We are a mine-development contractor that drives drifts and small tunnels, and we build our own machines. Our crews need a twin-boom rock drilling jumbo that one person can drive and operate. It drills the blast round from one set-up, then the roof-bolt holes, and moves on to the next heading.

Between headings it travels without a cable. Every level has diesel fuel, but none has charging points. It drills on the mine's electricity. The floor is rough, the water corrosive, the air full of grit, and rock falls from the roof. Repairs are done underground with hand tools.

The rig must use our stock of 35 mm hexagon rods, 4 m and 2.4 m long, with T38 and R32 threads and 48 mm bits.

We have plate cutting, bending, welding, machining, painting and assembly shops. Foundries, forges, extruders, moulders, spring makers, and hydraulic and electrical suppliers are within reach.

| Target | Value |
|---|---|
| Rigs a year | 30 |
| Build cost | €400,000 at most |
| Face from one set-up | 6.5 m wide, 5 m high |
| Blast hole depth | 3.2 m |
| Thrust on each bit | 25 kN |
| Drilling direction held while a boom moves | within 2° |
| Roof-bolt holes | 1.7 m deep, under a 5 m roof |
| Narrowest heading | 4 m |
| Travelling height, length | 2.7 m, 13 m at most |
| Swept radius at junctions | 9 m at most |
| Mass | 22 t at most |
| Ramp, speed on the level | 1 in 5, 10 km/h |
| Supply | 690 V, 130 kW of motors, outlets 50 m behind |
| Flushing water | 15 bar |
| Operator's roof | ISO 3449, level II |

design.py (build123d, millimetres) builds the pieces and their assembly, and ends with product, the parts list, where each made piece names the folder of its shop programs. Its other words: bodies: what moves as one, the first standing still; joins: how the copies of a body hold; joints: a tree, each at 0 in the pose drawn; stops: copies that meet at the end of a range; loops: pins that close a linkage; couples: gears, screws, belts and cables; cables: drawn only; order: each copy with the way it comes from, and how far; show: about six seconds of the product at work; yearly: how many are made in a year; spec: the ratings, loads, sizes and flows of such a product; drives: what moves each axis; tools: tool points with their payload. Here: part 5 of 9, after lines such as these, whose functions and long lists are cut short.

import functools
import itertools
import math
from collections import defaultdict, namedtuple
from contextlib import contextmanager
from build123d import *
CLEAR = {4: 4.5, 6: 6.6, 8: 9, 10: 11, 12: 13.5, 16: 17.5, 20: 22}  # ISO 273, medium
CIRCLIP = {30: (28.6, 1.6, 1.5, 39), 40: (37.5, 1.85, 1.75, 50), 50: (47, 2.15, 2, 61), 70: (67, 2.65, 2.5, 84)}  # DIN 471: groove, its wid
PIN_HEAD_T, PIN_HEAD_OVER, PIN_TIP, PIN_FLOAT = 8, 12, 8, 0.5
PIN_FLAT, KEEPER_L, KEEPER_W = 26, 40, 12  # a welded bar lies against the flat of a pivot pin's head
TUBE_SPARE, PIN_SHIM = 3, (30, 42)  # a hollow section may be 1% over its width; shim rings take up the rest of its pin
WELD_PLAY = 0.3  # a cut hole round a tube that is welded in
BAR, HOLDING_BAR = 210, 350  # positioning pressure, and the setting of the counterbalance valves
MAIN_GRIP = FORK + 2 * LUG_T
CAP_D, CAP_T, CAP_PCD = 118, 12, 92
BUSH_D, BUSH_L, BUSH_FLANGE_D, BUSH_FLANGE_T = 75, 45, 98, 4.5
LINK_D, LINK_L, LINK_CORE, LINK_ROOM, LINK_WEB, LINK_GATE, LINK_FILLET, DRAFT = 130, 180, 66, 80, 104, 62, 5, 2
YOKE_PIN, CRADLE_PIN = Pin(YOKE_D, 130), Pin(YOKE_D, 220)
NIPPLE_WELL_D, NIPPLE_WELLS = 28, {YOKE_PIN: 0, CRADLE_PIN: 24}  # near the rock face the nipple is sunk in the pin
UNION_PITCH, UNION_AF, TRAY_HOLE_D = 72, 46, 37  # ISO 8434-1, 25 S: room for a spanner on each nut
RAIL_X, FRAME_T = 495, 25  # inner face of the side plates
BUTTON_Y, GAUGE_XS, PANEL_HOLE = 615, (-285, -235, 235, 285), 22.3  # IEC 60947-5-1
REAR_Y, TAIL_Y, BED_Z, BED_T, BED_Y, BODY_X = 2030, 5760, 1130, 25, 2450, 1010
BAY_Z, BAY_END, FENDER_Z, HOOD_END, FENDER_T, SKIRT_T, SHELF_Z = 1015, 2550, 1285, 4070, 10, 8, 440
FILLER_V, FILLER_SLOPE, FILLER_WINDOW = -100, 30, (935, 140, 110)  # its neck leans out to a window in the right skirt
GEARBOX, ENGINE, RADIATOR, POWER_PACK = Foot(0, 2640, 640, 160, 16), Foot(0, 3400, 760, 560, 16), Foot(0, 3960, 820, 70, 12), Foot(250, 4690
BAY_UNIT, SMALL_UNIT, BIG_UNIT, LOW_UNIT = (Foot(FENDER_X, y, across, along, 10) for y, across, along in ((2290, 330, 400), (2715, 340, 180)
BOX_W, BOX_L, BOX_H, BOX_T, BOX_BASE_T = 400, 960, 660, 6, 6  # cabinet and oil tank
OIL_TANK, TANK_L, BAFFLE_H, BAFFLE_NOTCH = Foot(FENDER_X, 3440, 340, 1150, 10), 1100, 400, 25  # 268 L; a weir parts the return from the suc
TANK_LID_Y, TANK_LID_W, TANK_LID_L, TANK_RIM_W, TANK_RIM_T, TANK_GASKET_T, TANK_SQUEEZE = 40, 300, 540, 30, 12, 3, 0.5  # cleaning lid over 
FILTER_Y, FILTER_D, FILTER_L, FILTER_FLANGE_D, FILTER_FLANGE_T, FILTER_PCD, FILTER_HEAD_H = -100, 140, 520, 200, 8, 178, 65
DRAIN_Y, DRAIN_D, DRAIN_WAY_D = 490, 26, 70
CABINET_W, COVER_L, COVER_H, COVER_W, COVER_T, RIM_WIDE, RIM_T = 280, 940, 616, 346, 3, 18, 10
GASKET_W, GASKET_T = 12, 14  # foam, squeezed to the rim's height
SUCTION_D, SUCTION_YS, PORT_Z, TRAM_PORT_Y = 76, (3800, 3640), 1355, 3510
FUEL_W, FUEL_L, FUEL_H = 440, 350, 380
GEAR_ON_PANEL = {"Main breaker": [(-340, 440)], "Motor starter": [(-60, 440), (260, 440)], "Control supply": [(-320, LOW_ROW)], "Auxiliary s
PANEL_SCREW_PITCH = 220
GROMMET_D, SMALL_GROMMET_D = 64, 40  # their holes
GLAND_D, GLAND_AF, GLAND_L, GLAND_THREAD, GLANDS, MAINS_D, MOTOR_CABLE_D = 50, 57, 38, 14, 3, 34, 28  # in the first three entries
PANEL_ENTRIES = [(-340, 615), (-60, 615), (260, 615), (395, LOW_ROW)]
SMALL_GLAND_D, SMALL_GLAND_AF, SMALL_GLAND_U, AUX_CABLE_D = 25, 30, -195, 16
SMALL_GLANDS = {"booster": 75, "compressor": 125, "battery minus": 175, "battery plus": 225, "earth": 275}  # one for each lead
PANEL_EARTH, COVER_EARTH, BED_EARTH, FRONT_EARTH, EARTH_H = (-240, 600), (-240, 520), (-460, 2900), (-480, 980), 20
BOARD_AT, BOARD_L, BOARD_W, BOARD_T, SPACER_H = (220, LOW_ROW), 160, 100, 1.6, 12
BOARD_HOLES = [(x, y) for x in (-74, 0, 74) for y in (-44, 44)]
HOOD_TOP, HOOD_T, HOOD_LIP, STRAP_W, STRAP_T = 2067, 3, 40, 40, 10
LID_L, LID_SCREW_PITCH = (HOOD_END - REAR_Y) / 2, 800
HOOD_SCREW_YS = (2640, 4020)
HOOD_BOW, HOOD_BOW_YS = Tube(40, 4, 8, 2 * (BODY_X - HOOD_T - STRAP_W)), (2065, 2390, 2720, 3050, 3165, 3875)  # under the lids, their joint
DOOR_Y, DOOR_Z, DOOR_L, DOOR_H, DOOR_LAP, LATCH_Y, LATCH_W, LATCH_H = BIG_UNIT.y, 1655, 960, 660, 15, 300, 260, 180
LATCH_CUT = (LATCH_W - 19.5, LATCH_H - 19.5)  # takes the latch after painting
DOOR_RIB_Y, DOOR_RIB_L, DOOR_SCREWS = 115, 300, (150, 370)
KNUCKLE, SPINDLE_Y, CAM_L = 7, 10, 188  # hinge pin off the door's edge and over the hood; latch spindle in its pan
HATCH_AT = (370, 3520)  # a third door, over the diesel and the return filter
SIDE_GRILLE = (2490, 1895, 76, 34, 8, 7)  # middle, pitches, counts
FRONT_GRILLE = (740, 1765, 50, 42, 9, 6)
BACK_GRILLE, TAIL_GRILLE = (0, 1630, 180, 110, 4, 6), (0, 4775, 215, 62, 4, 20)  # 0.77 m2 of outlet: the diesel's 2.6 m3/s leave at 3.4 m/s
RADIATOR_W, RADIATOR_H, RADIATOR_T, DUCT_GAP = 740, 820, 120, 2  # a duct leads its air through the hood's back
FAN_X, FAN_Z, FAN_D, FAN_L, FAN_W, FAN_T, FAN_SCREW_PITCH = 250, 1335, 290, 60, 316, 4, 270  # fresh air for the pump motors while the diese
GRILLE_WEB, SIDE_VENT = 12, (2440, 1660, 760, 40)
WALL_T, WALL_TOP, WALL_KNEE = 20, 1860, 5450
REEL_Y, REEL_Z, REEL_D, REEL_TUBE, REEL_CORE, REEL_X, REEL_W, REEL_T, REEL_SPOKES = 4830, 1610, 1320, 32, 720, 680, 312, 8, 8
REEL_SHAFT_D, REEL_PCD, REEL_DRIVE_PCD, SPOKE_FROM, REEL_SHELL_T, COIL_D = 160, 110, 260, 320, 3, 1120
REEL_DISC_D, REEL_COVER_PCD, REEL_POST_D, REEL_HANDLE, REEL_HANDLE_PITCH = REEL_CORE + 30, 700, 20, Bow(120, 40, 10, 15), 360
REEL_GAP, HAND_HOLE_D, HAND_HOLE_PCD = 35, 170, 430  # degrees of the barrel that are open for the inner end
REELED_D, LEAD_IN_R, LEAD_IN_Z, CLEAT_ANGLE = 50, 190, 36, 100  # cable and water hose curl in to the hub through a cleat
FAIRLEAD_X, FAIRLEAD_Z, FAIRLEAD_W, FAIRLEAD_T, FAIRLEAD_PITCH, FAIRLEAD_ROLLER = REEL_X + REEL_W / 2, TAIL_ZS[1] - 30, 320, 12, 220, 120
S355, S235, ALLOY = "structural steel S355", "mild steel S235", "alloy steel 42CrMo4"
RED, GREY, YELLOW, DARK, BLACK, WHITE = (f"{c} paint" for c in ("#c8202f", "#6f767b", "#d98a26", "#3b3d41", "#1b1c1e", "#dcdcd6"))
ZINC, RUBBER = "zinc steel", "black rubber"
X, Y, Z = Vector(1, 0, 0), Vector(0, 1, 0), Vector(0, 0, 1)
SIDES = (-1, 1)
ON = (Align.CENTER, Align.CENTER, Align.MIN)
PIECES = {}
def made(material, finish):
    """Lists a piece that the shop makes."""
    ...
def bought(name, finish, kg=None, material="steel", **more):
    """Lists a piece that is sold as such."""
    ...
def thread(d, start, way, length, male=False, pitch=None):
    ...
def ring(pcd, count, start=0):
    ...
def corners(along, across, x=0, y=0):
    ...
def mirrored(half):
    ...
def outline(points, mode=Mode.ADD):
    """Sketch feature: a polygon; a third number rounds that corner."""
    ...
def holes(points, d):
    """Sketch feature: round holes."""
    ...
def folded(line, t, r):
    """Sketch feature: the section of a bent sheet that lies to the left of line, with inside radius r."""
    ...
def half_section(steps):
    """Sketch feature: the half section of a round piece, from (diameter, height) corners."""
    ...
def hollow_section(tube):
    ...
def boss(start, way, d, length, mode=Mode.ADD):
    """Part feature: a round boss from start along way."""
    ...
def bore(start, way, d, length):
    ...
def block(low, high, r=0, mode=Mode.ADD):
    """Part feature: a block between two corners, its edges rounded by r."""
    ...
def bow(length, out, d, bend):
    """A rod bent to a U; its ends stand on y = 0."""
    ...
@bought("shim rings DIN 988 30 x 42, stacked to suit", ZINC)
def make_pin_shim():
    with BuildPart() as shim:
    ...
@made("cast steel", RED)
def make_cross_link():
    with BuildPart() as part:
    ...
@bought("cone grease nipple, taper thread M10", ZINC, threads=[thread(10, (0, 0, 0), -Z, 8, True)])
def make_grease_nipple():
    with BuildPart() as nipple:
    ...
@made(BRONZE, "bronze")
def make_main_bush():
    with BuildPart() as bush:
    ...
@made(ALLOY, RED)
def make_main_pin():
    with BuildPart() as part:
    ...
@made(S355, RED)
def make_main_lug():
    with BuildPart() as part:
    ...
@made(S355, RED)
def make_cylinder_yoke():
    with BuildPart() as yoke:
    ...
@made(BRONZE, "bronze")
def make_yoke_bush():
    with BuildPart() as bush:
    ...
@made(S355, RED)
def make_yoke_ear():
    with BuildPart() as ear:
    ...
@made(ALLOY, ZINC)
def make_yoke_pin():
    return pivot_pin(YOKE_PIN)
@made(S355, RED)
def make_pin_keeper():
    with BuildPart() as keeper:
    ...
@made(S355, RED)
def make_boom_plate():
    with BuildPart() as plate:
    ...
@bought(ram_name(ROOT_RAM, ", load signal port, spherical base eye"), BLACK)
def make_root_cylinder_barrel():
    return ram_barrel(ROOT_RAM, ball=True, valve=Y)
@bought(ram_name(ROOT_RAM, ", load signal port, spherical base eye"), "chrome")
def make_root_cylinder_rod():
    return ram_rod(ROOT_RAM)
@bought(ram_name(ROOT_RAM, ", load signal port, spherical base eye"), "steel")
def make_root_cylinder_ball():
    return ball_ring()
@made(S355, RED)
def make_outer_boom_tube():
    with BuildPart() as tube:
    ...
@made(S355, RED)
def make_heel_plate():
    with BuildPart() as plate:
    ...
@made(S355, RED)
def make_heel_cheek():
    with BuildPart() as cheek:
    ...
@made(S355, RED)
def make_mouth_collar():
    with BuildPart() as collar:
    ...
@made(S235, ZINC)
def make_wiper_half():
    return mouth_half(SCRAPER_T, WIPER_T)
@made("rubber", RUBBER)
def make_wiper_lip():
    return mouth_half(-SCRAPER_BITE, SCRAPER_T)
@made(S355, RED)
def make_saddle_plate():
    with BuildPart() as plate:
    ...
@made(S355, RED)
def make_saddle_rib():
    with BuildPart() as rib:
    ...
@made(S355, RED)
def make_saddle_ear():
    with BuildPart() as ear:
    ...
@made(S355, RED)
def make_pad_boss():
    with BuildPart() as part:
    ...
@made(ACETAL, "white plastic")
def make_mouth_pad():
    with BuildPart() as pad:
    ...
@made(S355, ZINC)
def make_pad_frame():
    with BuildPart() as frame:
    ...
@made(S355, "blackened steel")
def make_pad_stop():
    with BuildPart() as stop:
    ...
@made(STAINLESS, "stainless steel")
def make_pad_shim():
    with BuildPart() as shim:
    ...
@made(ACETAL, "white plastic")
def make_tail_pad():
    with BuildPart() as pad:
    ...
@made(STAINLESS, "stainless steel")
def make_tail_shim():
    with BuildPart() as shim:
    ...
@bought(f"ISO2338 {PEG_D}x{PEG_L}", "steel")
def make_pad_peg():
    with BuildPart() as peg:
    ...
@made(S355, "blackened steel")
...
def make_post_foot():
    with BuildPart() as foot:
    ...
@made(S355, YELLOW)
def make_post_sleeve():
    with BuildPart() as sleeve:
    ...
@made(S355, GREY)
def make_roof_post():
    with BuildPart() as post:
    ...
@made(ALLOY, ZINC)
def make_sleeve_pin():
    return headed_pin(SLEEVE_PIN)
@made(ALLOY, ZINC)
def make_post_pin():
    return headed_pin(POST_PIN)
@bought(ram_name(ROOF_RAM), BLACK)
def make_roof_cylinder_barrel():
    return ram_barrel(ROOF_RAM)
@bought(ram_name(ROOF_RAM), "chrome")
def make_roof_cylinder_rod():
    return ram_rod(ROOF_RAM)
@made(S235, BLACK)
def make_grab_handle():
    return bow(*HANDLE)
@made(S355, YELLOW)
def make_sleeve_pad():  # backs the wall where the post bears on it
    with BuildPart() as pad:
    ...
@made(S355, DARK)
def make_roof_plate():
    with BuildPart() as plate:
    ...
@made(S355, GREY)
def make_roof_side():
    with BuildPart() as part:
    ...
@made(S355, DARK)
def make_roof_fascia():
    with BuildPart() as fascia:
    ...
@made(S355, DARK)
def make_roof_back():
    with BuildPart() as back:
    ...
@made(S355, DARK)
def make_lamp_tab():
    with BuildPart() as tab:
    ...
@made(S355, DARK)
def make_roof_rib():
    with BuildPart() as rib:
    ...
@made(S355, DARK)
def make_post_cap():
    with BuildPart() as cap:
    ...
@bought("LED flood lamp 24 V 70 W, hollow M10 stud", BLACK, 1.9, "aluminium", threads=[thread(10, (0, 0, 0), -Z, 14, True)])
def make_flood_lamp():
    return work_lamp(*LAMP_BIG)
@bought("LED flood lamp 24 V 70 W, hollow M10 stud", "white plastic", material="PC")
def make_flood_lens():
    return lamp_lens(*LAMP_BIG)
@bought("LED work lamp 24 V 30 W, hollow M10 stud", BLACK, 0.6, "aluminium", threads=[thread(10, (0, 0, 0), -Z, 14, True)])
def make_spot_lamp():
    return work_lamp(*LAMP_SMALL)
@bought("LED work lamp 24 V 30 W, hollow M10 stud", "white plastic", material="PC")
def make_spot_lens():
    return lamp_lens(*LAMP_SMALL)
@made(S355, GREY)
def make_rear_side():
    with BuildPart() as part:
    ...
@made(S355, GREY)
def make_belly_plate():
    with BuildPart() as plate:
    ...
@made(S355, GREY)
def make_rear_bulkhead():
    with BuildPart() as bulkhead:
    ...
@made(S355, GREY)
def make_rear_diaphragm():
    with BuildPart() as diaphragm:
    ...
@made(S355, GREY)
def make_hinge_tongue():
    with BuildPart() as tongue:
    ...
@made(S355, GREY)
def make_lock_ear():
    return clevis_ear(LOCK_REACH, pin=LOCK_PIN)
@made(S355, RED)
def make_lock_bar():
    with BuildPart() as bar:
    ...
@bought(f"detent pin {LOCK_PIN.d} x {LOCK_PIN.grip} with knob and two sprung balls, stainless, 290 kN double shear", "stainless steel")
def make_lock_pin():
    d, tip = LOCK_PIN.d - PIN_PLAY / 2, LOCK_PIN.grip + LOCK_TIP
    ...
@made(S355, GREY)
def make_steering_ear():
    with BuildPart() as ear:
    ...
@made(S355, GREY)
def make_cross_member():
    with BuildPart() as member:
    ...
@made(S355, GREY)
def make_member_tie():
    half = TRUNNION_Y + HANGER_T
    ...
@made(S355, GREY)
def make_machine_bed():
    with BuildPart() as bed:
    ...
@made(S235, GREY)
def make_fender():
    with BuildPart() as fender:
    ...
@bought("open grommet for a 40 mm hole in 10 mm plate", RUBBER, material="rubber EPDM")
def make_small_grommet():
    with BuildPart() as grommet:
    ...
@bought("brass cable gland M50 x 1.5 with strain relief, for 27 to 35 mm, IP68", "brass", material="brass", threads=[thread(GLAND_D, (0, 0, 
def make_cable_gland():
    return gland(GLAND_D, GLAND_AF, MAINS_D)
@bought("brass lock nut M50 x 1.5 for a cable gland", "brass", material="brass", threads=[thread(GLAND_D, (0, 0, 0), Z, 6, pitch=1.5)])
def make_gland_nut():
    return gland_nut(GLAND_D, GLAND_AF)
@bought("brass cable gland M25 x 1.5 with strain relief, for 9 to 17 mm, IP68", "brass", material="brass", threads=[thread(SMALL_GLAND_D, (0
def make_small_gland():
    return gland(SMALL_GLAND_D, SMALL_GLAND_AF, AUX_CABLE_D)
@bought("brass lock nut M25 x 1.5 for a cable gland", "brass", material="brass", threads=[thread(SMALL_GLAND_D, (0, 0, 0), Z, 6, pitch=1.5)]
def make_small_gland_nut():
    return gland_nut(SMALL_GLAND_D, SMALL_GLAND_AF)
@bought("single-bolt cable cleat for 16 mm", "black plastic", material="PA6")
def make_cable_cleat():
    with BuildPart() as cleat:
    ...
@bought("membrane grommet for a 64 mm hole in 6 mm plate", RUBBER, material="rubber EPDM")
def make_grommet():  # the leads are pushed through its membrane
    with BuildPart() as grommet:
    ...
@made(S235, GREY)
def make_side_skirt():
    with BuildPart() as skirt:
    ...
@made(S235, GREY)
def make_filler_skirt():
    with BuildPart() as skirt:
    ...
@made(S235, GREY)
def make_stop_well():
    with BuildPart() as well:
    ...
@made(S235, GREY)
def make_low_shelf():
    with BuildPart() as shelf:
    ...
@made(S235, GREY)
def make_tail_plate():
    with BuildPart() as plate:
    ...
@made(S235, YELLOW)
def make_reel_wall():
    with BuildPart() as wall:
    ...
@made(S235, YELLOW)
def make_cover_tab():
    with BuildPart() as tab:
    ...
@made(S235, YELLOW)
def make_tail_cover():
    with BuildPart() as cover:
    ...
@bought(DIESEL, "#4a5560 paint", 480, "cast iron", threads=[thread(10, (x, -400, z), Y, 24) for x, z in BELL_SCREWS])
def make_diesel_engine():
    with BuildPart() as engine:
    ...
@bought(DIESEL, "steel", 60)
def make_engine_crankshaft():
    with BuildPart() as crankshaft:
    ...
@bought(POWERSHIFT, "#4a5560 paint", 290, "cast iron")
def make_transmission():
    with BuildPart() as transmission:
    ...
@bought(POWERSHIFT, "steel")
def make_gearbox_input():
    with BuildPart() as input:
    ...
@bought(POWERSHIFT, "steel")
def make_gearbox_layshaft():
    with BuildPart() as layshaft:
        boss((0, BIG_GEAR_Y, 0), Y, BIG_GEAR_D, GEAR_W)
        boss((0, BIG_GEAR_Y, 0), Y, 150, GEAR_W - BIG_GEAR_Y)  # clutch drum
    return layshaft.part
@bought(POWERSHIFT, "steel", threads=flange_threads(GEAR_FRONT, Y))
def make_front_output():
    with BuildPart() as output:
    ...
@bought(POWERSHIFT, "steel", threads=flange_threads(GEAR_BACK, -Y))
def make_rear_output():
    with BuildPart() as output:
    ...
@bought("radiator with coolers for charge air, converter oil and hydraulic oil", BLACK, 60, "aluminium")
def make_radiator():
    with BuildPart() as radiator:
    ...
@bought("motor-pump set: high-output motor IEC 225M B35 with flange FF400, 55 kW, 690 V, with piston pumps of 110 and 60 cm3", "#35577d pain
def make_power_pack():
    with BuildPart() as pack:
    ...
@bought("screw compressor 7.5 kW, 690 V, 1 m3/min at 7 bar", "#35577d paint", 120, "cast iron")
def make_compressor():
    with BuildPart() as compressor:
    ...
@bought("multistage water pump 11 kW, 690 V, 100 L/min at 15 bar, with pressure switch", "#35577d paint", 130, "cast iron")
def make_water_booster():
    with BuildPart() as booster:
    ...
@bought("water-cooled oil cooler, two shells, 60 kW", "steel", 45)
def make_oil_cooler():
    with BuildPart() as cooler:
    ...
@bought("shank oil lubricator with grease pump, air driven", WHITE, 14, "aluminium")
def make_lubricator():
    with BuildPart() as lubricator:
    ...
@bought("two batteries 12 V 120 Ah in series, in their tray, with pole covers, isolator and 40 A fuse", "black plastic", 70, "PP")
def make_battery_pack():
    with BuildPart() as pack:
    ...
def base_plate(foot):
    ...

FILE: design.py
def tank_end(wide, high):
    """Sketch feature: an end wall that lies inside a shell of that outside size."""
    outline(mirrored([(wide / 2 - BOX_T, 0), (wide / 2 - BOX_T, high - BOX_T, 2 * BOX_T)]))


@made(S235, GREY)
def make_box_base():
    with BuildPart() as base:
        with BuildSketch():
            base_plate(BIG_UNIT)
        extrude(amount=BOX_BASE_T)
    return base.part


@made(S235, GREY)
def make_oil_tank_base():
    with BuildPart() as base:
        with BuildSketch():
            base_plate(OIL_TANK)
            holes([(0, DRAIN_Y)], DRAIN_D)
        extrude(amount=BOX_BASE_T)
    return base.part


@bought("weld-in drain socket G 1/2, unplated, with drain valve and magnetic plug", "steel")
def make_drain_valve():
    with BuildPart() as drain:
        with BuildSketch(Plane.XY.offset(-45)):
            RegularPolygon(13.5, 6, major_radius=False)
        extrude(amount=-20)
        boss((0, 0, 0), -Z, DRAIN_D + 10, 45)
        boss((0, 0, 0), Z, DRAIN_D - WELD_PLAY, BOX_BASE_T)
        bore((0, 0, BOX_BASE_T), -Z, DRAIN_D - 10, 40)
    return drain.part


@made(S235, GREY)
def make_tank_baffle():
    half = BOX_W / 2 - 2 * BOX_T
    with BuildPart() as baffle:
        with BuildSketch():
            outline(mirrored([(half - BAFFLE_NOTCH, 0), (half, BAFFLE_NOTCH), (half, BAFFLE_H)]))
        extrude(amount=BOX_T)
    return baffle.part


TANK_LID_SCREWS = [(i * (TANK_LID_W - TANK_RIM_W) / 2, j * (TANK_LID_L - TANK_RIM_W) / 4) for i in (-1, 0, 1) for j in range(-2, 3) if i or abs(j) == 2]
FILTER_SCREWS = [(x, FILTER_Y - TANK_LID_Y + y) for x, y in ring(FILTER_PCD, 4, 45)]


def tank_opening(mode=Mode.SUBTRACT):
    RectangleRounded(TANK_LID_W - 2 * TANK_RIM_W, TANK_LID_L - 2 * TANK_RIM_W, 10, mode=mode)


def tank_lid_plan(d):
    RectangleRounded(TANK_LID_W, TANK_LID_L, TANK_RIM_W / 2)
    holes(TANK_LID_SCREWS, d)


@made(S235, GREY)
def make_tank_rim():
    with BuildPart() as rim:
        with BuildSketch():
            tank_lid_plan(8)
            tank_opening()
        extrude(amount=TANK_RIM_T)
    return rim.part


@made("rubber NBR", RUBBER)
def make_tank_gasket():
    with BuildPart() as gasket:
        with BuildSketch():
            tank_lid_plan(CLEAR[8])
            tank_opening()
        extrude(amount=TANK_GASKET_T)
    return gasket.part


@made(S235, GREY)
def make_tank_lid():
    with BuildPart() as lid:
        with BuildSketch():
            tank_lid_plan(CLEAR[8])
            holes([(0, FILTER_Y - TANK_LID_Y)], FILTER_D + 1)
            holes(FILTER_SCREWS, 6)
        extrude(amount=BOX_T)
    return lid.part


@made(S235, GREY)
def make_oil_tank_shell():
    with BuildPart() as shell:
        with BuildSketch(Plane.YZ):
            folded(mirrored([(TANK_L / 2, 0), (TANK_L / 2, BOX_H)]), BOX_T, 2 * BOX_T)
        extrude(amount=BOX_W / 2, both=True)
        with BuildSketch(Plane.XY.offset(BOX_H)):
            with Locations((0, TANK_LID_Y)):
                tank_opening(Mode.ADD)
        extrude(amount=-BOX_T, mode=Mode.SUBTRACT)
    return shell.part


@made(S235, GREY)
def make_oil_tank_wall():
    with BuildPart() as wall:
        with BuildSketch():
            tank_end(TANK_L, BOX_H)
        extrude(amount=BOX_T)
    return wall.part


@made(S235, GREY)
def make_oil_port_wall():
    with BuildPart() as wall:
        with BuildSketch():
            tank_end(TANK_L, BOX_H)
            holes([(y - OIL_TANK.y, PORT_Z - FENDER_Z - BOX_BASE_T) for y in SUCTION_YS], SUCTION_D + 6)
            holes([(TRAM_PORT_Y - OIL_TANK.y, PORT_Z - FENDER_Z - BOX_BASE_T)], TRAY_HOLE_D)
        extrude(amount=BOX_T)
    return wall.part


def tank_cock(hole, length):
    """A weld-in union with a shut-off valve, its lever across the pipe."""
    with BuildPart() as cock:
        boss((0, 0, -14), Z, hole - WELD_PLAY, length + 14)
        boss((0, 0, 0), Z, hole + 6, length / 3)
        boss((0, 0, length / 3), Z, hole + 22, length / 2)
        boss((0, 0, 0.6 * length), -Y, 14, hole / 2 + 30)
        block((-8, -hole / 2 - 35, 0.6 * length - 8), (60, -hole / 2 - 30, 0.6 * length + 8))
        bore((0, 0, -14), Z, hole - 6, length + 14)
    return cock.part


@bought("weld-in suction union DN 65, unplated, with lockable butterfly valve and hose ferrule", "steel")
def make_suction_union():
    return tank_cock(SUCTION_D + 6, 42)


@bought("weld-in suction union DN 25, unplated, with lockable shut-off valve and hose ferrule", "steel")
def make_tramming_union():
    return tank_cock(TRAY_HOLE_D, 60)


def tank_top_unit(deep):
    with BuildPart() as unit:
        with BuildSketch():
            SlotOverall(150, 100)
            holes([(s * 60, 0) for s in SIDES], CLEAR[6])
        extrude(amount=8)
        boss((0, 0, 0), Z, 90, 40)
        boss((0, 0, 0), -Z, 79, deep)
    return unit.part


@bought("tank-top return filter 10 um, 600 L/min, with three inlets, diffuser, flange seal, bonded screw seals, breather, level and temperature switch", BLACK, 9, "aluminium")
def make_return_filter():
    with BuildPart() as unit:
        with BuildSketch():
            Circle(FILTER_FLANGE_D / 2)
            holes(ring(FILTER_PCD, 4, 45), CLEAR[6])
        extrude(amount=FILTER_FLANGE_T)
        boss((0, 0, -FILTER_L), Z, FILTER_D, FILTER_L + FILTER_HEAD_H)
    return unit.part


@bought("angled filler neck with flange seal, bonded screw seals, vented cap, suction and return pipes", BLACK, 0.7, "aluminium")
def make_fuel_filler():
    way, elbow = (-Y).rotate(Axis.X, -FILLER_SLOPE), Z * 38
    with BuildPart() as filler:
        add(tank_top_unit(FUEL_H - 20))
        boss(elbow, way, 56, 100)
        boss(elbow + way * 100, way, 72, 25)  # cap
    return filler.part


@made(S235, GREY)
def make_fuel_tank_base():
    with BuildPart() as base:
        with BuildSketch():
            base_plate(LOW_UNIT)
        extrude(amount=BOX_BASE_T)
    return base.part


@made(S235, GREY)
def make_fuel_tank_shell():
    with BuildPart() as shell:
        with BuildSketch(Plane.YZ):
            folded(mirrored([(FUEL_W / 2, 0), (FUEL_W / 2, FUEL_H)]), BOX_T, 2 * BOX_T)
        extrude(amount=FUEL_L / 2, both=True)
        bore((0, FILLER_V, FUEL_H), -Z, 80, BOX_T)
        for s in SIDES:
            bore((s * 60, FILLER_V, FUEL_H), -Z, 6, BOX_T)
    return shell.part


@made(S235, GREY)
def make_fuel_tank_wall():
    with BuildPart() as wall:
        with BuildSketch():
            tank_end(FUEL_W, FUEL_H)
        extrude(amount=BOX_T)
    return wall.part


PANEL_SCREWS = [(u, w + s * PANEL_SCREW_PITCH / 2) for places in GEAR_ON_PANEL.values() for u, w in places for s in SIDES]
ISOLATOR_AT = (-GEAR_ON_PANEL["Main breaker"][0][0], GEAR_ON_PANEL["Main breaker"][0][1] - COVER_W)
BREAKER_DEEP, ISOLATOR_SQUARE = 110, 8
BOARD_SCREWS = [(BOARD_AT[0] + u, BOARD_AT[1] + w) for u, w in BOARD_HOLES]
COVER_SCREWS = [(a * (COVER_L - RIM_WIDE) / 6, b * (COVER_H - RIM_WIDE) / 2) for a in (-3, -1, 1, 3) for b in (-1, 0, 1) if b or abs(a) == 3]


@made(S235, WHITE)
def make_cabinet_shell():
    with BuildPart() as shell:
        with BuildSketch(Plane.YZ):
            folded(mirrored([(-BOX_L / 2, CABINET_W), (-BOX_L / 2, 0)]), BOX_T, 1.5 * BOX_T)
        extrude(amount=BOX_H)
        for u, w in PANEL_SCREWS:
            bore((w, u, 0), Z, 6, BOX_T)
        for u, w in BOARD_SCREWS:
            bore((w, u, 0), Z, 4, BOX_T)
        for w in SMALL_GLANDS.values():
            bore((w, SMALL_GLAND_U, 0), Z, SMALL_GLAND_D + 0.5, BOX_T)
        for k, (u, w) in enumerate(PANEL_ENTRIES):
            bore((w, u, 0), Z, GLAND_D + 0.5 if k < GLANDS else GROMMET_D, BOX_T)
    return shell.part


@made(S235, WHITE)
def make_cabinet_top():
    with BuildPart() as top:
        with BuildSketch():
            Rectangle(CABINET_W, BOX_L)
        extrude(amount=BOX_T)
    return top.part


def inside_cover(margin, mode=Mode.SUBTRACT):
    """Sketch feature: the outline of the cabinet's cover, drawn in by margin."""
    RectangleRounded(COVER_L - 2 * margin, COVER_H - 2 * margin, 6, mode=mode)


@made(S235, WHITE)
def make_cabinet_front():
    with BuildPart() as front:
        with BuildSketch():
            outline(mirrored([(BOX_L / 2, -COVER_W), (BOX_L / 2, BOX_H + BOX_T - COVER_W)]))
            inside_cover(RIM_WIDE + GASKET_W + 3)
        extrude(amount=BOX_T)
    return front.part


@made(S235, WHITE)
def make_cover_rim():  # the front closes its tapped holes
    with BuildPart() as rim:
        with BuildSketch():
            inside_cover(0, Mode.ADD)
            inside_cover(RIM_WIDE)
            holes(COVER_SCREWS, 6)
        extrude(amount=RIM_T)
    return rim.part

@bought("closed-cell foam gasket 12 x 14", RUBBER, material="EPDM foam")
def make_cover_gasket():
    with BuildPart() as gasket:
        with BuildSketch():
            inside_cover(RIM_WIDE, Mode.ADD)
            inside_cover(RIM_WIDE + GASKET_W)
        extrude(amount=GASKET_T)
    return gasket.part


@made(S235, WHITE)
def make_cabinet_cover():
    with BuildPart() as cover:
        with BuildSketch():
            inside_cover(0, Mode.ADD)
            holes(COVER_SCREWS, CLEAR[6])
            holes([ISOLATOR_AT], PANEL_HOLE)
        extrude(amount=COVER_T)
    return cover.part


@bought("weld-on earthing boss with M8 stud and nut", "steel")
def make_earth_stud():
    with BuildPart() as stud:
        with BuildSketch():
            RegularPolygon(6.5, 6, major_radius=False)
        extrude(amount=EARTH_H - 3)
        boss((0, 0, 0), Z, 30, 10)
        boss((0, 0, 0), Z, 8, EARTH_H)
    return stud.part


def switchgear(wide, deep, count):
    """Units side by side on a mounting plate."""
    with BuildPart() as gear:
        with BuildSketch():
            Rectangle(wide, PANEL_SCREW_PITCH + 24)
            holes([(0, s * PANEL_SCREW_PITCH / 2) for s in SIDES], CLEAR[6])
        extrude(amount=3)
        with BuildSketch(Plane.XY.offset(3)):
            with GridLocations(wide / count, 0, count, 1):
                Rectangle(wide / count - 6, PANEL_SCREW_PITCH - 40)
        extrude(amount=deep)
    return gear.part


@bought("circuit breaker and isolator 160 A, set to 140 A, 690 V, with earth leakage and phase sequence monitor", "black plastic", 4, "PA6")
def make_main_breaker():
    with BuildPart() as breaker:
        add(switchgear(150, BREAKER_DEEP, 1))
        with Locations((0, 0, BREAKER_DEEP)):
            Box(ISOLATOR_SQUARE + 0.4, ISOLATOR_SQUARE + 0.4, 40, mode=Mode.SUBTRACT)
    return breaker.part


ISOLATOR = "padlockable rotary handle with shaft and cover interlock, IP65"


@bought(ISOLATOR, "red plastic", 0.2, "PA6")
def make_isolator_handle():
    with BuildPart() as handle:
        add(panel_operator(((-38, -38, 0), (38, 38, 18)), ((-10, -45, 16), (10, 45, 46))))
        bore((-10, 30, 32), X, 9, 20)  # for the padlock
    return handle.part


@bought(ISOLATOR, ZINC)
def make_isolator_shaft():
    with BuildPart() as shaft:
        boss((0, 0, 0), -Z, 40, 30)
        Box(ISOLATOR_SQUARE, ISOLATOR_SQUARE, CABINET_W + RIM_T - BREAKER_DEEP + 15, align=(Align.CENTER, Align.CENTER, Align.MAX))
        bore((0, 0, 0), -Z, 22, 20)
    return shaft.part


@bought("star-delta starter 55 kW, 690 V, with 63 A motor breaker, overload relay and holding contact, 24 V coils", "grey plastic", 8, "PA6")
def make_motor_starter():
    return switchgear(290, 140, 3)


@bought("two direct starters to 11 kW, 690 V, with motor breakers and holding contacts, 24 V coils", "grey plastic", 2.5, "PA6")
def make_auxiliary_starter():
    return switchgear(130, 100, 2)


@bought("power supply and battery charger 690 V to 24 V 40 A, with input fuses and five switched, fused outputs", "aluminium", 3.5, "aluminium")
def make_control_supply():
    return switchgear(150, 125, 1)


@made("FR4", "green plastic")
def make_relay_board():
    with BuildPart() as board:
        with BuildSketch():
            Rectangle(BOARD_L, BOARD_W)
            holes(BOARD_HOLES, 4.3)
        extrude(amount=BOARD_T)
    return board.part


@bought("hexagon standoff M4 x 12, male and female", "brass", material="brass", threads=[thread(4, (0, 0, 0), -Z, 6, True), thread(4, (0, 0, SPACER_H), -Z, 9)])
def make_board_spacer():
    with BuildPart() as spacer:
        with BuildSketch():
            RegularPolygon(3.5, 6, major_radius=False)
        extrude(amount=SPACER_H)
        boss((0, 0, 0), -Z, 4, 6)
        bore((0, 0, SPACER_H), -Z, 4, 9)
    return spacer.part


# ================================================================ hood and reels


def grille(x, y, pitch_x, pitch_y, columns, rows, mode=Mode.SUBTRACT):
    """Sketch feature: a field of vents."""
    with Locations((x, y)), GridLocations(pitch_x, pitch_y, columns, rows):
        Rectangle(pitch_x - GRILLE_WEB, pitch_y - GRILLE_WEB, mode=mode)


@made(S235, YELLOW)
def make_hood_side():
    with BuildPart() as part:
        with BuildSketch():
            outline([(REAR_Y, BAY_Z + 1), (BAY_END - 1, BAY_Z + 1), (BAY_END - 1, FENDER_Z + 1), (HOOD_END, FENDER_Z + 1), (HOOD_END, HOOD_TOP - 6), (REAR_Y, HOOD_TOP - 6)])
            grille(*SIDE_GRILLE)
            with Locations(SIDE_VENT[:2]):
                Rectangle(*SIDE_VENT[2:], mode=Mode.SUBTRACT)
            with Locations((DOOR_Y, DOOR_Z)):
                RectangleRounded(DOOR_L, DOOR_H, 20, mode=Mode.SUBTRACT)
        extrude(amount=HOOD_T)
    return part.part


@made(S235, YELLOW)
def make_hood_front():
    with BuildPart() as front:
        with BuildSketch():
            outline(mirrored([(RAIL_X + 40, FENDER_Z + 60, 30), (RAIL_X + 40, BAY_Z + 1), (BODY_X - HOOD_T, BAY_Z + 1), (BODY_X - HOOD_T, HOOD_TOP - 1, 6)]))
            for s in SIDES:
                grille(s * FRONT_GRILLE[0], *FRONT_GRILLE[1:])
        extrude(amount=HOOD_T)
    return front.part


@made(S235, YELLOW)
def make_hood_back():
    with BuildPart() as back:
        with BuildSketch():
            outline(mirrored([(375, FENDER_Z + 1), (375, WALL_TOP - 10, 15), (RAIL_X + 10, WALL_TOP - 10, 15), (RAIL_X + 10, FENDER_Z + 1), (BODY_X - HOOD_T, FENDER_Z + 1),
                              (BODY_X - HOOD_T, HOOD_TOP - 1, 6)]))
            grille(*BACK_GRILLE)
        extrude(amount=HOOD_T)
    return back.part


@made(S235, YELLOW)
def make_radiator_duct():
    with BuildPart() as duct:
        with BuildSketch(Plane.YZ):
            folded(mirrored([(-RADIATOR_W / 2, 15 - RADIATOR_H), (-RADIATOR_W / 2, 0)]), HOOD_T, 2 * HOOD_T)
        extrude(amount=HOOD_END - HOOD_T - RADIATOR.y - RADIATOR_T / 2 - DUCT_GAP)
    return duct.part


@made(S235, YELLOW)
def make_hood_bow():
    with BuildPart() as tube:
        with BuildSketch():
            hollow_section(HOOD_BOW)
        extrude(amount=HOOD_BOW.length)
    return tube.part


FAN_SCREWS = [p for s in SIDES for p in corners(FAN_SCREW_PITCH, FAN_SCREW_PITCH, s * FAN_X, FAN_Z)]


@bought("axial fan 280 mm with finger guards, 24 V 100 W, 0.35 m3/s, IP68", "black plastic", 2.2, "PA6")
def make_tail_fan():
    with BuildPart() as fan:
        with BuildSketch():
            RectangleRounded(FAN_W, FAN_W, 20)
            holes(corners(FAN_SCREW_PITCH, FAN_SCREW_PITCH), CLEAR[8])
        extrude(amount=FAN_T)
        boss((0, 0, 0), -Z, FAN_D - 2, FAN_L)
        with BuildSketch(Plane.XY.offset(FAN_T)):
            for r in range(138, 60, -13):
                Circle(r)
                Circle(r - 10, mode=Mode.SUBTRACT)
            for angle in (45, 135):
                Rectangle(FAN_D, 8, rotation=angle, mode=Mode.SUBTRACT)
        extrude(amount=-FAN_T - FAN_L, mode=Mode.SUBTRACT)
    return fan.part


@made(S235, YELLOW)
def make_hood_sill():
    with BuildPart() as sill:
        with BuildSketch():
            outline(mirrored([(STRAP_W / 2, BAY_END + 30), (STRAP_W / 2, HOOD_END - 30)]))
            holes([(0, y) for y in HOOD_SCREW_YS], CLEAR[8])
        extrude(amount=STRAP_T)
    return sill.part


LID_YS = [REAR_Y + LID_L * k for k in (0.5, 1.5)]
STRAP_X = BODY_X - HOOD_T - STRAP_W / 2
SIGNAL_AT = (LID_L / 2 - 150, STRAP_X - 60)  # beacon or horn, on its lid


@made(S235, YELLOW)
def make_hood_rail():
    with BuildPart() as rail:
        with BuildSketch():
            outline(mirrored([(STRAP_W / 2, REAR_Y + HOOD_T), (STRAP_W / 2, HOOD_END - HOOD_T)]))
            holes([(0, y + s * LID_SCREW_PITCH / 2) for y in LID_YS for s in SIDES], 8)
        extrude(amount=STRAP_T)
    return rail.part


@made(S235, YELLOW)
def make_hood_lid():
    with BuildPart() as lid:
        with BuildSketch(Plane.YZ):
            folded(mirrored([(-BODY_X - 2, -HOOD_LIP), (-BODY_X - 2, 0)]), HOOD_T, 1.5 * HOOD_T)
        extrude(amount=LID_L / 2 - 1, both=True)
        for x, y in corners(LID_SCREW_PITCH, 2 * STRAP_X):
            bore((x, y, 0), Z, CLEAR[8], HOOD_T)
        bore((*SIGNAL_AT, 0), Z, CLEAR[6], HOOD_T)
    return lid.part


@made(S235, YELLOW)
def make_engine_lid():
    with BuildPart() as lid:
        add(make_hood_lid())
        with BuildSketch():
            with Locations((HATCH_AT[1] - LID_YS[1], -HATCH_AT[0])):
                RectangleRounded(DOOR_H, DOOR_L, 20)
        extrude(amount=HOOD_T, mode=Mode.SUBTRACT)
    return lid.part


@bought("ISO4032 M6", ZINC)
def make_signal_nut():
    with BuildPart() as nut:
        with BuildSketch():
            RegularPolygon(5, 6, major_radius=False)
            holes([(0, 0)], 6)
        extrude(amount=5.2)
    return nut.part


@made(S235, YELLOW)
def make_service_door():
    with BuildPart() as door:
        with BuildSketch():
            RectangleRounded(DOOR_L + 2 * DOOR_LAP, DOOR_H + 2 * DOOR_LAP, 25)
            with Locations((LATCH_Y, 0)):
                Rectangle(*LATCH_CUT, mode=Mode.SUBTRACT)
            holes(corners(*DOOR_SCREWS, DOOR_RIB_Y), CLEAR[6])
        extrude(amount=HOOD_T)
    return door.part


@made(S235, YELLOW)
def make_door_rib():
    with BuildPart() as rib:
        with BuildSketch():
            Rectangle(DOOR_RIB_L, STRAP_W)
            holes([(s * DOOR_SCREWS[0] / 2, 0) for s in SIDES], 6)
        extrude(amount=STRAP_T)
    return rib.part


HINGE, LATCH = "weld-on butt hinge 80 x 60", "recessed quarter-turn latch with detent, back clamp and cranked cam"


@bought(HINGE, YELLOW)
def make_door_hinge():
    with BuildPart() as hinge:
        block((-30, -40, 0), (-KNUCKLE, 40, 4))
        boss((-KNUCKLE, -40, KNUCKLE), Y, 12, 80)
        block((-2 * KNUCKLE, -20, 0), (0, 20, 2 * KNUCKLE), mode=Mode.SUBTRACT)
        boss((-KNUCKLE, -40, KNUCKLE), Y, 6, 80)
    return hinge.part


@bought(HINGE, YELLOW)
def make_hinge_leaf():
    with BuildPart() as leaf:
        block((0, -40, HOOD_T), (30, 40, HOOD_T + 4))
        block((-KNUCKLE, -19.8, HOOD_T), (0, 19.8, HOOD_T + 4))
        boss((-KNUCKLE, -19.8, KNUCKLE), Y, 12, 39.6)
        bore((-KNUCKLE, -20, KNUCKLE), Y, 6.1, 40)
    return leaf.part


@bought(LATCH, YELLOW, 1.6)
def make_door_latch():
    with BuildPart() as latch:
        block((-LATCH_W / 2, -LATCH_H / 2, 0), (LATCH_W / 2, LATCH_H / 2, 4), 1.5)
        block((10.2 - LATCH_W / 2, 10.2 - LATCH_H / 2, -18), (LATCH_W / 2 - 10.2, LATCH_H / 2 - 10.2, 1))
        block((14 - LATCH_W / 2, 14 - LATCH_H / 2, -14), (LATCH_W / 2 - 14, LATCH_H / 2 - 14, 4), mode=Mode.SUBTRACT)
        block((SPINDLE_Y + 10, -45, -14), (SPINDLE_Y + 45, -10, -6))  # stops the handle at both ends
        bore((SPINDLE_Y, 0, 0), -Z, 12.1, 18)
    return latch.part


@bought(LATCH, BLACK, material="zinc")
def make_latch_handle():
    with BuildPart() as handle:
        block((-55, -10, -13.9), (55, 10, 2))
        boss((0, 0, 0), -Z, 12, 26)
    return handle.part


@bought(LATCH, ZINC)
def make_latch_cam():
    with BuildPart() as cam:
        with BuildSketch(Plane.XZ):
            folded([(CAM_L, -2 * HOOD_T), (CAM_L - 22, -2 * HOOD_T), (CAM_L - 37, -18.1), (-12, -18.1)], 5, 4)
        extrude(amount=12, both=True)
        bore((0, 0, 0), -Z, 12, 26)
    return cam.part


@bought(LATCH, ZINC)
def make_latch_clamp():
    with BuildPart() as clamp:
        with BuildSketch():
            Rectangle(LATCH_W, LATCH_H)
            Rectangle(LATCH_W - 20.4, LATCH_H - 20.4, mode=Mode.SUBTRACT)
        extrude(amount=-HOOD_T - 4)
    return clamp.part


@bought("LED beacon 24 V 10 W, hollow stud", "#e8e2d0 plastic", 0.6, "PC", threads=[thread(6, (0, 0, 0), -Z, 12, True)])
def make_beacon():
    with BuildPart() as beacon:
        with BuildSketch(Plane.XZ):
            outline([(0, -12), (3, -12), (3, 0), (42, 0), (42, 35), (36, 35), (34, 125, 14), (0, 125)])
        revolve(axis=Axis.Z)
    return beacon.part


@bought("reversing alarm 24 V 10 W, hollow stud", "grey plastic", 0.4, "ABS", threads=[thread(6, (0, 0, 0), -Z, 12, True)])
def make_reversing_horn():
    with BuildPart() as horn:
        with BuildSketch(Plane.XZ):
            outline([(0, -12), (3, -12), (3, 0), (18, 0), (18, 130), (32, 140), (32, 190, 8), (0, 190)])
        revolve(axis=Axis.Z)
    return horn.part


REEL_DRIVE = "reel hub with hydraulic motor, brake and rotary feed-through (slip rings or water swivel), and geared end switch"
REEL_FACE = REEL_X + REEL_W - RAIL_X - FRAME_T


def lead_in(angle):
    """A place on the curl from the first turn to the hub; its y axis lies along the cable."""
    return Rot(0, 0, 5) * Pos((REEL_CORE + REELED_D) / 2 + 9 - LEAD_IN_R, 0, LEAD_IN_Z) * Rot(0, 0, -angle) * Pos(LEAD_IN_R, 0, 0)


REEL_PORT = lead_in(165) * Pos(0, 0, REEL_FACE - REEL_W)


@bought(REEL_DRIVE, BLACK, 22)
def make_reel_drive():
    with BuildPart() as drive:
        with BuildSketch(Plane.XZ):
            half_section([(0, 0), (310, 0), (310, 20), (210, 20), (210, 115), (120.1, 115), (120.1, 70), (150.1, 70), (150.1, 30), (0, 30)])
        revolve(axis=Axis.Z)
        for x, y in ring(REEL_DRIVE_PCD, 4, 45):
            bore((x, y, 0), Z, CLEAR[16], 20)
    return drive.part


@bought(REEL_DRIVE, "steel", 45, threads=[thread(16, (x, y, REEL_FACE), -Z, 35) for x, y in ring(REEL_PCD, 4, 45)])
def make_reel_shaft():
    with BuildPart() as shaft:
        with BuildSketch(Plane.XZ):
            half_section([(0, 30.1), (150, 30.1), (150, 69.9), (120, 69.9), (120, 117), (REEL_SHAFT_D, 117), (REEL_SHAFT_D, REEL_FACE), (0, REEL_FACE)])
        revolve(axis=Axis.Z)
        for x, y in ring(REEL_PCD, 4, 45):
            bore((x, y, REEL_FACE), -Z, 16, 35)
        bore(REEL_PORT.position, REEL_PORT.y_axis.direction, REELED_D + 6, REEL_SHAFT_D)
    return shaft.part


@made(S235, YELLOW)
def make_reel_spider():
    with BuildPart() as spider:
        with BuildSketch():
            Circle(REEL_DISC_D / 2)
            with PolarLocations(REEL_D / 4, REEL_SPOKES):
                Rectangle(REEL_D / 2 - 4, 50)
            holes([(0, 0)], REEL_SHAFT_D + 0.5)
            holes(ring(HAND_HOLE_PCD, 4, 45)[:3], HAND_HOLE_D)
        extrude(amount=REEL_T)
    return spider.part


@made(S235, YELLOW)
def make_reel_disc():
    with BuildPart() as disc:
        with BuildSketch():
            Circle(REEL_DISC_D / 2)
            holes(ring(REEL_PCD, 4, 45), CLEAR[16])
        extrude(amount=REEL_T)
    return disc.part


REEL_COVER_SCREWS = ring(REEL_COVER_PCD, REEL_SPOKES, 180 / REEL_SPOKES)


@made(S235, YELLOW)
def make_reel_cover():
    with BuildPart() as cover:
        with BuildSketch():
            Circle(REEL_DISC_D / 2)
            holes(REEL_COVER_SCREWS, CLEAR[8])
        extrude(amount=REEL_SHELL_T)
    return cover.part


@made(S235, YELLOW)
def make_reel_post():
    with BuildPart() as post:
        Cylinder(REEL_POST_D / 2, REEL_TUBE, align=ON)
        bore((0, 0, REEL_TUBE), -Z, 8, 20)
    return post.part


@made(S235, YELLOW)
def make_reel_handle():
    return bow(*REEL_HANDLE)


@made(S235, YELLOW)
def make_reel_barrel():
    with BuildPart() as barrel:
        with BuildSketch(Plane.XZ):
            with Locations((REEL_CORE / 2, 0)):
                Rectangle(REEL_SHELL_T, REEL_W, align=(Align.MAX, Align.MIN))
        revolve(axis=Axis.Z, revolution_arc=360 - REEL_GAP)
    return barrel.part


@bought("weld-on cleat for a 50 mm cable or hose, unplated, rubber-lined", "steel")
def make_reel_cleat():
    with BuildPart() as cleat:
        Box(REELED_D + 30, 24, 2 * LEAD_IN_Z)
        bore((0, -12, 0), Y, REELED_D + 1, 24)
    return cleat.part


@bought("four-roller fairlead for cable and hose to 60 mm", ZINC, 16)
def make_fairlead():
    half, r = FAIRLEAD_W / 2, FAIRLEAD_ROLLER / 2
    with BuildPart() as fairlead:
        block((-half, 0, -30), (half, FAIRLEAD_T, 35))
        block((-half, -r, 275), (half, r, 275 + FAIRLEAD_T))
        for s in SIDES:
            with Locations((s * (half - FAIRLEAD_T / 2), 0, 32)):
                Box(FAIRLEAD_T, 2 * r, 245, align=ON)
            boss((s * (half - 35), -35, 165), Z, 40, 115)
        boss((-half, 0, 40 + r), X, 2 * r - 2, FAIRLEAD_W)
        boss((-half, 25, 248), X, 44, FAIRLEAD_W)
        for k in (-1, 0, 1):
            bore((k * FAIRLEAD_PITCH / 2, 0, 0), Y, CLEAR[12], FAIRLEAD_T)
    return fairlead.part


HOOP_R = (REEL_D - REEL_TUBE) / 2


@made(S235, YELLOW)
def make_reel_hoop():
    with BuildPart() as hoop:
        with BuildSketch(Plane.XZ):
            with Locations((HOOP_R, 0)):
                Circle(REEL_TUBE / 2)
                Circle(REEL_TUBE / 2 - 3, mode=Mode.SUBTRACT)
        revolve(axis=Axis.Z, revolution_arc=359.9)  # its ends are butt welded
    return hoop.part


@made(S235, YELLOW)
def make_reel_spoke():
    with BuildPart() as spoke:
        with BuildSketch():
            Circle(REEL_TUBE / 2)
            Circle(REEL_TUBE / 2 - 3, mode=Mode.SUBTRACT)
        extrude(amount=HOOP_R - REEL_TUBE / 2 - SPOKE_FROM - 0.2)
    return spoke.part


@bought("trailing cable 3 x 120 + 3 x 25 mm2, 1 kV, 70 m", RUBBER, 430, "rubber CR")
def make_trailing_cable():
    with BuildPart() as part:
        turns = REEL_W // REELED_D
        step = (REEL_W - 2) / turns
        with BuildSketch(Plane.XZ):
            outline([(REEL_CORE / 2, 1), (COIL_D / 2, 1), (COIL_D / 2, REEL_W - 1), (REEL_CORE / 2, REEL_W - 1)])
            with Locations((COIL_D / 2, REEL_W / 2)), GridLocations(0, step, 1, turns):
                Circle(step / 2 - 1)
        revolve(axis=Axis.Z)
    return part.part


# ================================================================ how it goes together

PLACES, BODIES = defaultdict(list), defaultdict(list)
JOINS, JOINTS, STOPS, LOOPS, COUPLES, DRIVES, TOOLS, CABLES = ([] for _ in range(8))
BENCHES = [[]]  # the steps of the product, and of each group that is being built aside


def at(x, y, z, up=Z, along=None):
    """A piece's place: its origin, and the ways of its z and x axes."""
    return Plane((x, y, z), x_dir=along or (Y if abs(up.X) > 0.99 else X), z_dir=up).location


def upright(x, y, z, t, nose=Z):
    """A plate of thickness t centred on y, its sketch's y axis toward nose."""
    return at(x, y + t / 2, z, -Y, nose.cross(-Y))


def numbers(vector, digits=3):
    return [round(v, digits) + 0.0 for v in vector]

class Link:
    """A body of the product, and a frame in which its pieces are placed."""

    def __init__(self, name, frame=Location()):
        self.name, self.frame = name, frame

    def moved(self, place):
        return Link(self.name, self.frame * place)

    def point(self, *p):
        return (self.frame * Location(Vector(*p))).position

    def way(self, v):
        return self.point(*v) - self.frame.position

    def copy(self, piece, place):
        PLACES[piece].append(self.frame * place)
        name = f"{piece}-{len(PLACES[piece])}"
        BODIES[self.name].append(name)
        return name

    def step(self, names, way=None, travel=400, **more):
        BENCHES[-1].append({"put": names, **({"from": numbers(self.way(way), 7), "travel": travel} if way else {}), **more})

    def put(self, piece, place, way=None, travel=400, **joins):
        name = self.copy(piece, place)
        self.step([name], way, travel)
        for kind, others in joins.items():
            JOINS.extend([name, other, kind] for other in ([others] if isinstance(others, str) else others))
        return name

    def screws(self, d, length, points, way, travel=None, singly=False, then=None, **more):
        """Hexagon screws whose heads bear at the points and look along way. then: the further moves that lead each out of a tight place."""
        piece = f"Screw M{d}x{length}"
        PIECES[piece] = {"bought": f"ISO4017 M{d}x{length}", "finish": ZINC}
        names = [self.copy(piece, at(*p, way)) for p in points]
        if then:
            for name, p in zip(names, points):
                self.step([name], path=[numbers(self.way(move)) for move in (way * (length + 5), *then(Vector(p)))])
        else:
            for batch in [[name] for name in names] if singly else [names]:
                self.step(batch, way, travel or length + 5, **more)

    def circlip(self, pin, shoulder, way):
        piece = f"Circlip {pin.d}"
        PIECES[piece] = {"bought": f"shaft circlip DIN 471 {pin.d} x {CIRCLIP[pin.d][2]}", "material": "spring steel", "finish": "blackened steel", "flexible": True}
        name = self.copy(piece, at(*(Vector(shoulder) + way * (pin.grip + PIN_FLOAT + 0.05)), way))
        self.step([name], way, travel=PIN_TIP + 2)
        return name

    def pin(self, piece, pin, middle, head, flat=None, tube=None):
        """A headed pin about middle, its head toward head, and its circlip. A pivot pin has a flat, and a nipple; a pin through a tube is shimmed."""
        shoulder = Vector(middle) + head * (tube.w if tube else pin.grip) / 2
        self.step([self.copy(piece, at(*shoulder, -head, flat))], head, travel=pin.grip + PIN_TIP + 2)
        if tube:
            self.put("Pin shim", at(*(shoulder - head * tube.w), -head), -head, travel=TUBE_SPARE + PIN_TIP + 2)
        self.circlip(pin, shoulder, -head)
        if flat:
            self.put("Grease nipple", at(*(shoulder + head * (PIN_HEAD_T - NIPPLE_WELLS[pin])), head), head, travel=12 + NIPPLE_WELLS[pin])

    def keeper(self, ear, middle, head, flat, pin=YOKE_PIN):
        """The bar on that ear which keeps a pivot pin from turning."""
        self.put("Pin keeper", at(*(Vector(middle) + head * pin.grip / 2 + flat * (PIN_FLAT + PIN_FLOAT)), head, flat), head, travel=15, weld=ear)

    def main_pin(self, middle, head, nose):
        """A flanged pin, screwed to the lug whose eye points toward nose."""
        seat = self.moved(at(*(Vector(middle) + head * MAIN_GRIP / 2), -head, nose.cross(-head)))
        seat.step([seat.copy("Main pin", Location())], -Z, travel=MAIN_GRIP + 5)
        seat.screws(10, 30, [(x, y, -CAP_T) for x, y in ring(CAP_PCD, 3, 90)], -Z)

    def main_bushes(self, housing, middle, axis):
        for s in SIDES:
            self.put("Main bush", at(*(Vector(middle) + axis * s * LINK_L / 2), axis * -s), axis * s, travel=BUSH_L + 20, press=housing)

    @contextmanager
    def group(self, name, way=None, **more):
        """What is put inside is built aside, and then comes in as one from way."""
        BENCHES.append([])
        yield
        steps = BENCHES.pop()
        BENCHES[-1].append({"group": name, "steps": steps})
        self.step(["@" + name], way, **more)

    def joint(self, name, kind, parent, axis, span=None, point=(0, 0, 0), **more):
        JOINTS.append({"name": name, "type": kind, "on": parent.name, "moves": self.name, "at": numbers(self.point(*point)), "axis": numbers(self.way(axis), 7),
                       **({"range": numbers(span)} if span else {}), **more})
        return name


def drive(joint, by, rated, speed, **more):
    DRIVES.append({"joint": joint, "by": list(by), "rated": round(rated), "peak": round(rated * 1.1), "speed": speed, "brake": True, **more})  # a cylinder's brake is its counterbalance valve


def push(ram, pull=False, bar=BAR):
    """Newtons at that pressure."""
    return bar / 10 * math.pi / 4 * (ram.bore**2 - pull * ram.rod**2)


def stroke_ends(joint, span, pair):
    STOPS.extend({"joint": joint, "at": round(end, 3), "between": list(pair)} for end in span)


def ram_slide(name, link, parent, axis, span, pair, ram, speed, point, bar=BAR, pull=False):
    """A slide that a cylinder drives directly, and stops with its piston. pull: the rod side does the work."""
    link.joint(name, "slide", parent, axis, span, point)
    stroke_ends(name, span, pair)
    drive(name, pair, push(ram, pull, bar), speed)


def swinging_ram(name, piece, ram, rod_on, rod_pin, base_on, base_pin, axis, way=None, ball=False, up=1, travel=300):
    """A cylinder whose rod is hinged on one link, and whose base closes a loop on another. Without a way it comes in base first."""
    tip, base, across = rod_on.point(*rod_pin), base_on.point(*base_pin), rod_on.way(axis)
    heading, out = (tip - base).normalized(), (tip - base).length - ram.closed
    rod, barrel = (Link(f"{name} {part}", Plane(p, x_dir=heading, z_dir=heading.cross(across) * up).location) for part, p in (("rod", tip), ("barrel", base)))
    pair = [barrel.copy(f"{piece} barrel", Location()), rod.copy(f"{piece} rod", Location())]
    way = way or Vector(heading.dot(base_on.way(X)), 0, heading.dot(base_on.way(Z))).normalized()
    base_on.step(pair + ([base_on.copy(f"{piece} ball", Pos(*base_pin))] if ball else []), way, travel)
    rod.joint(f"{name} eye", "hinge", rod_on, Y)
    barrel.joint(f"{name} stroke", "slide", rod, -X, (-out, ram.stroke - out))
    stroke_ends(f"{name} stroke", (-out, ram.stroke - out), pair)
    LOOPS.append({"between": [barrel.name, base_on.name], "at": numbers(base), "axis": numbers(across, 7), **({"type": "ball"} if ball else {})})
    return pair, barrel
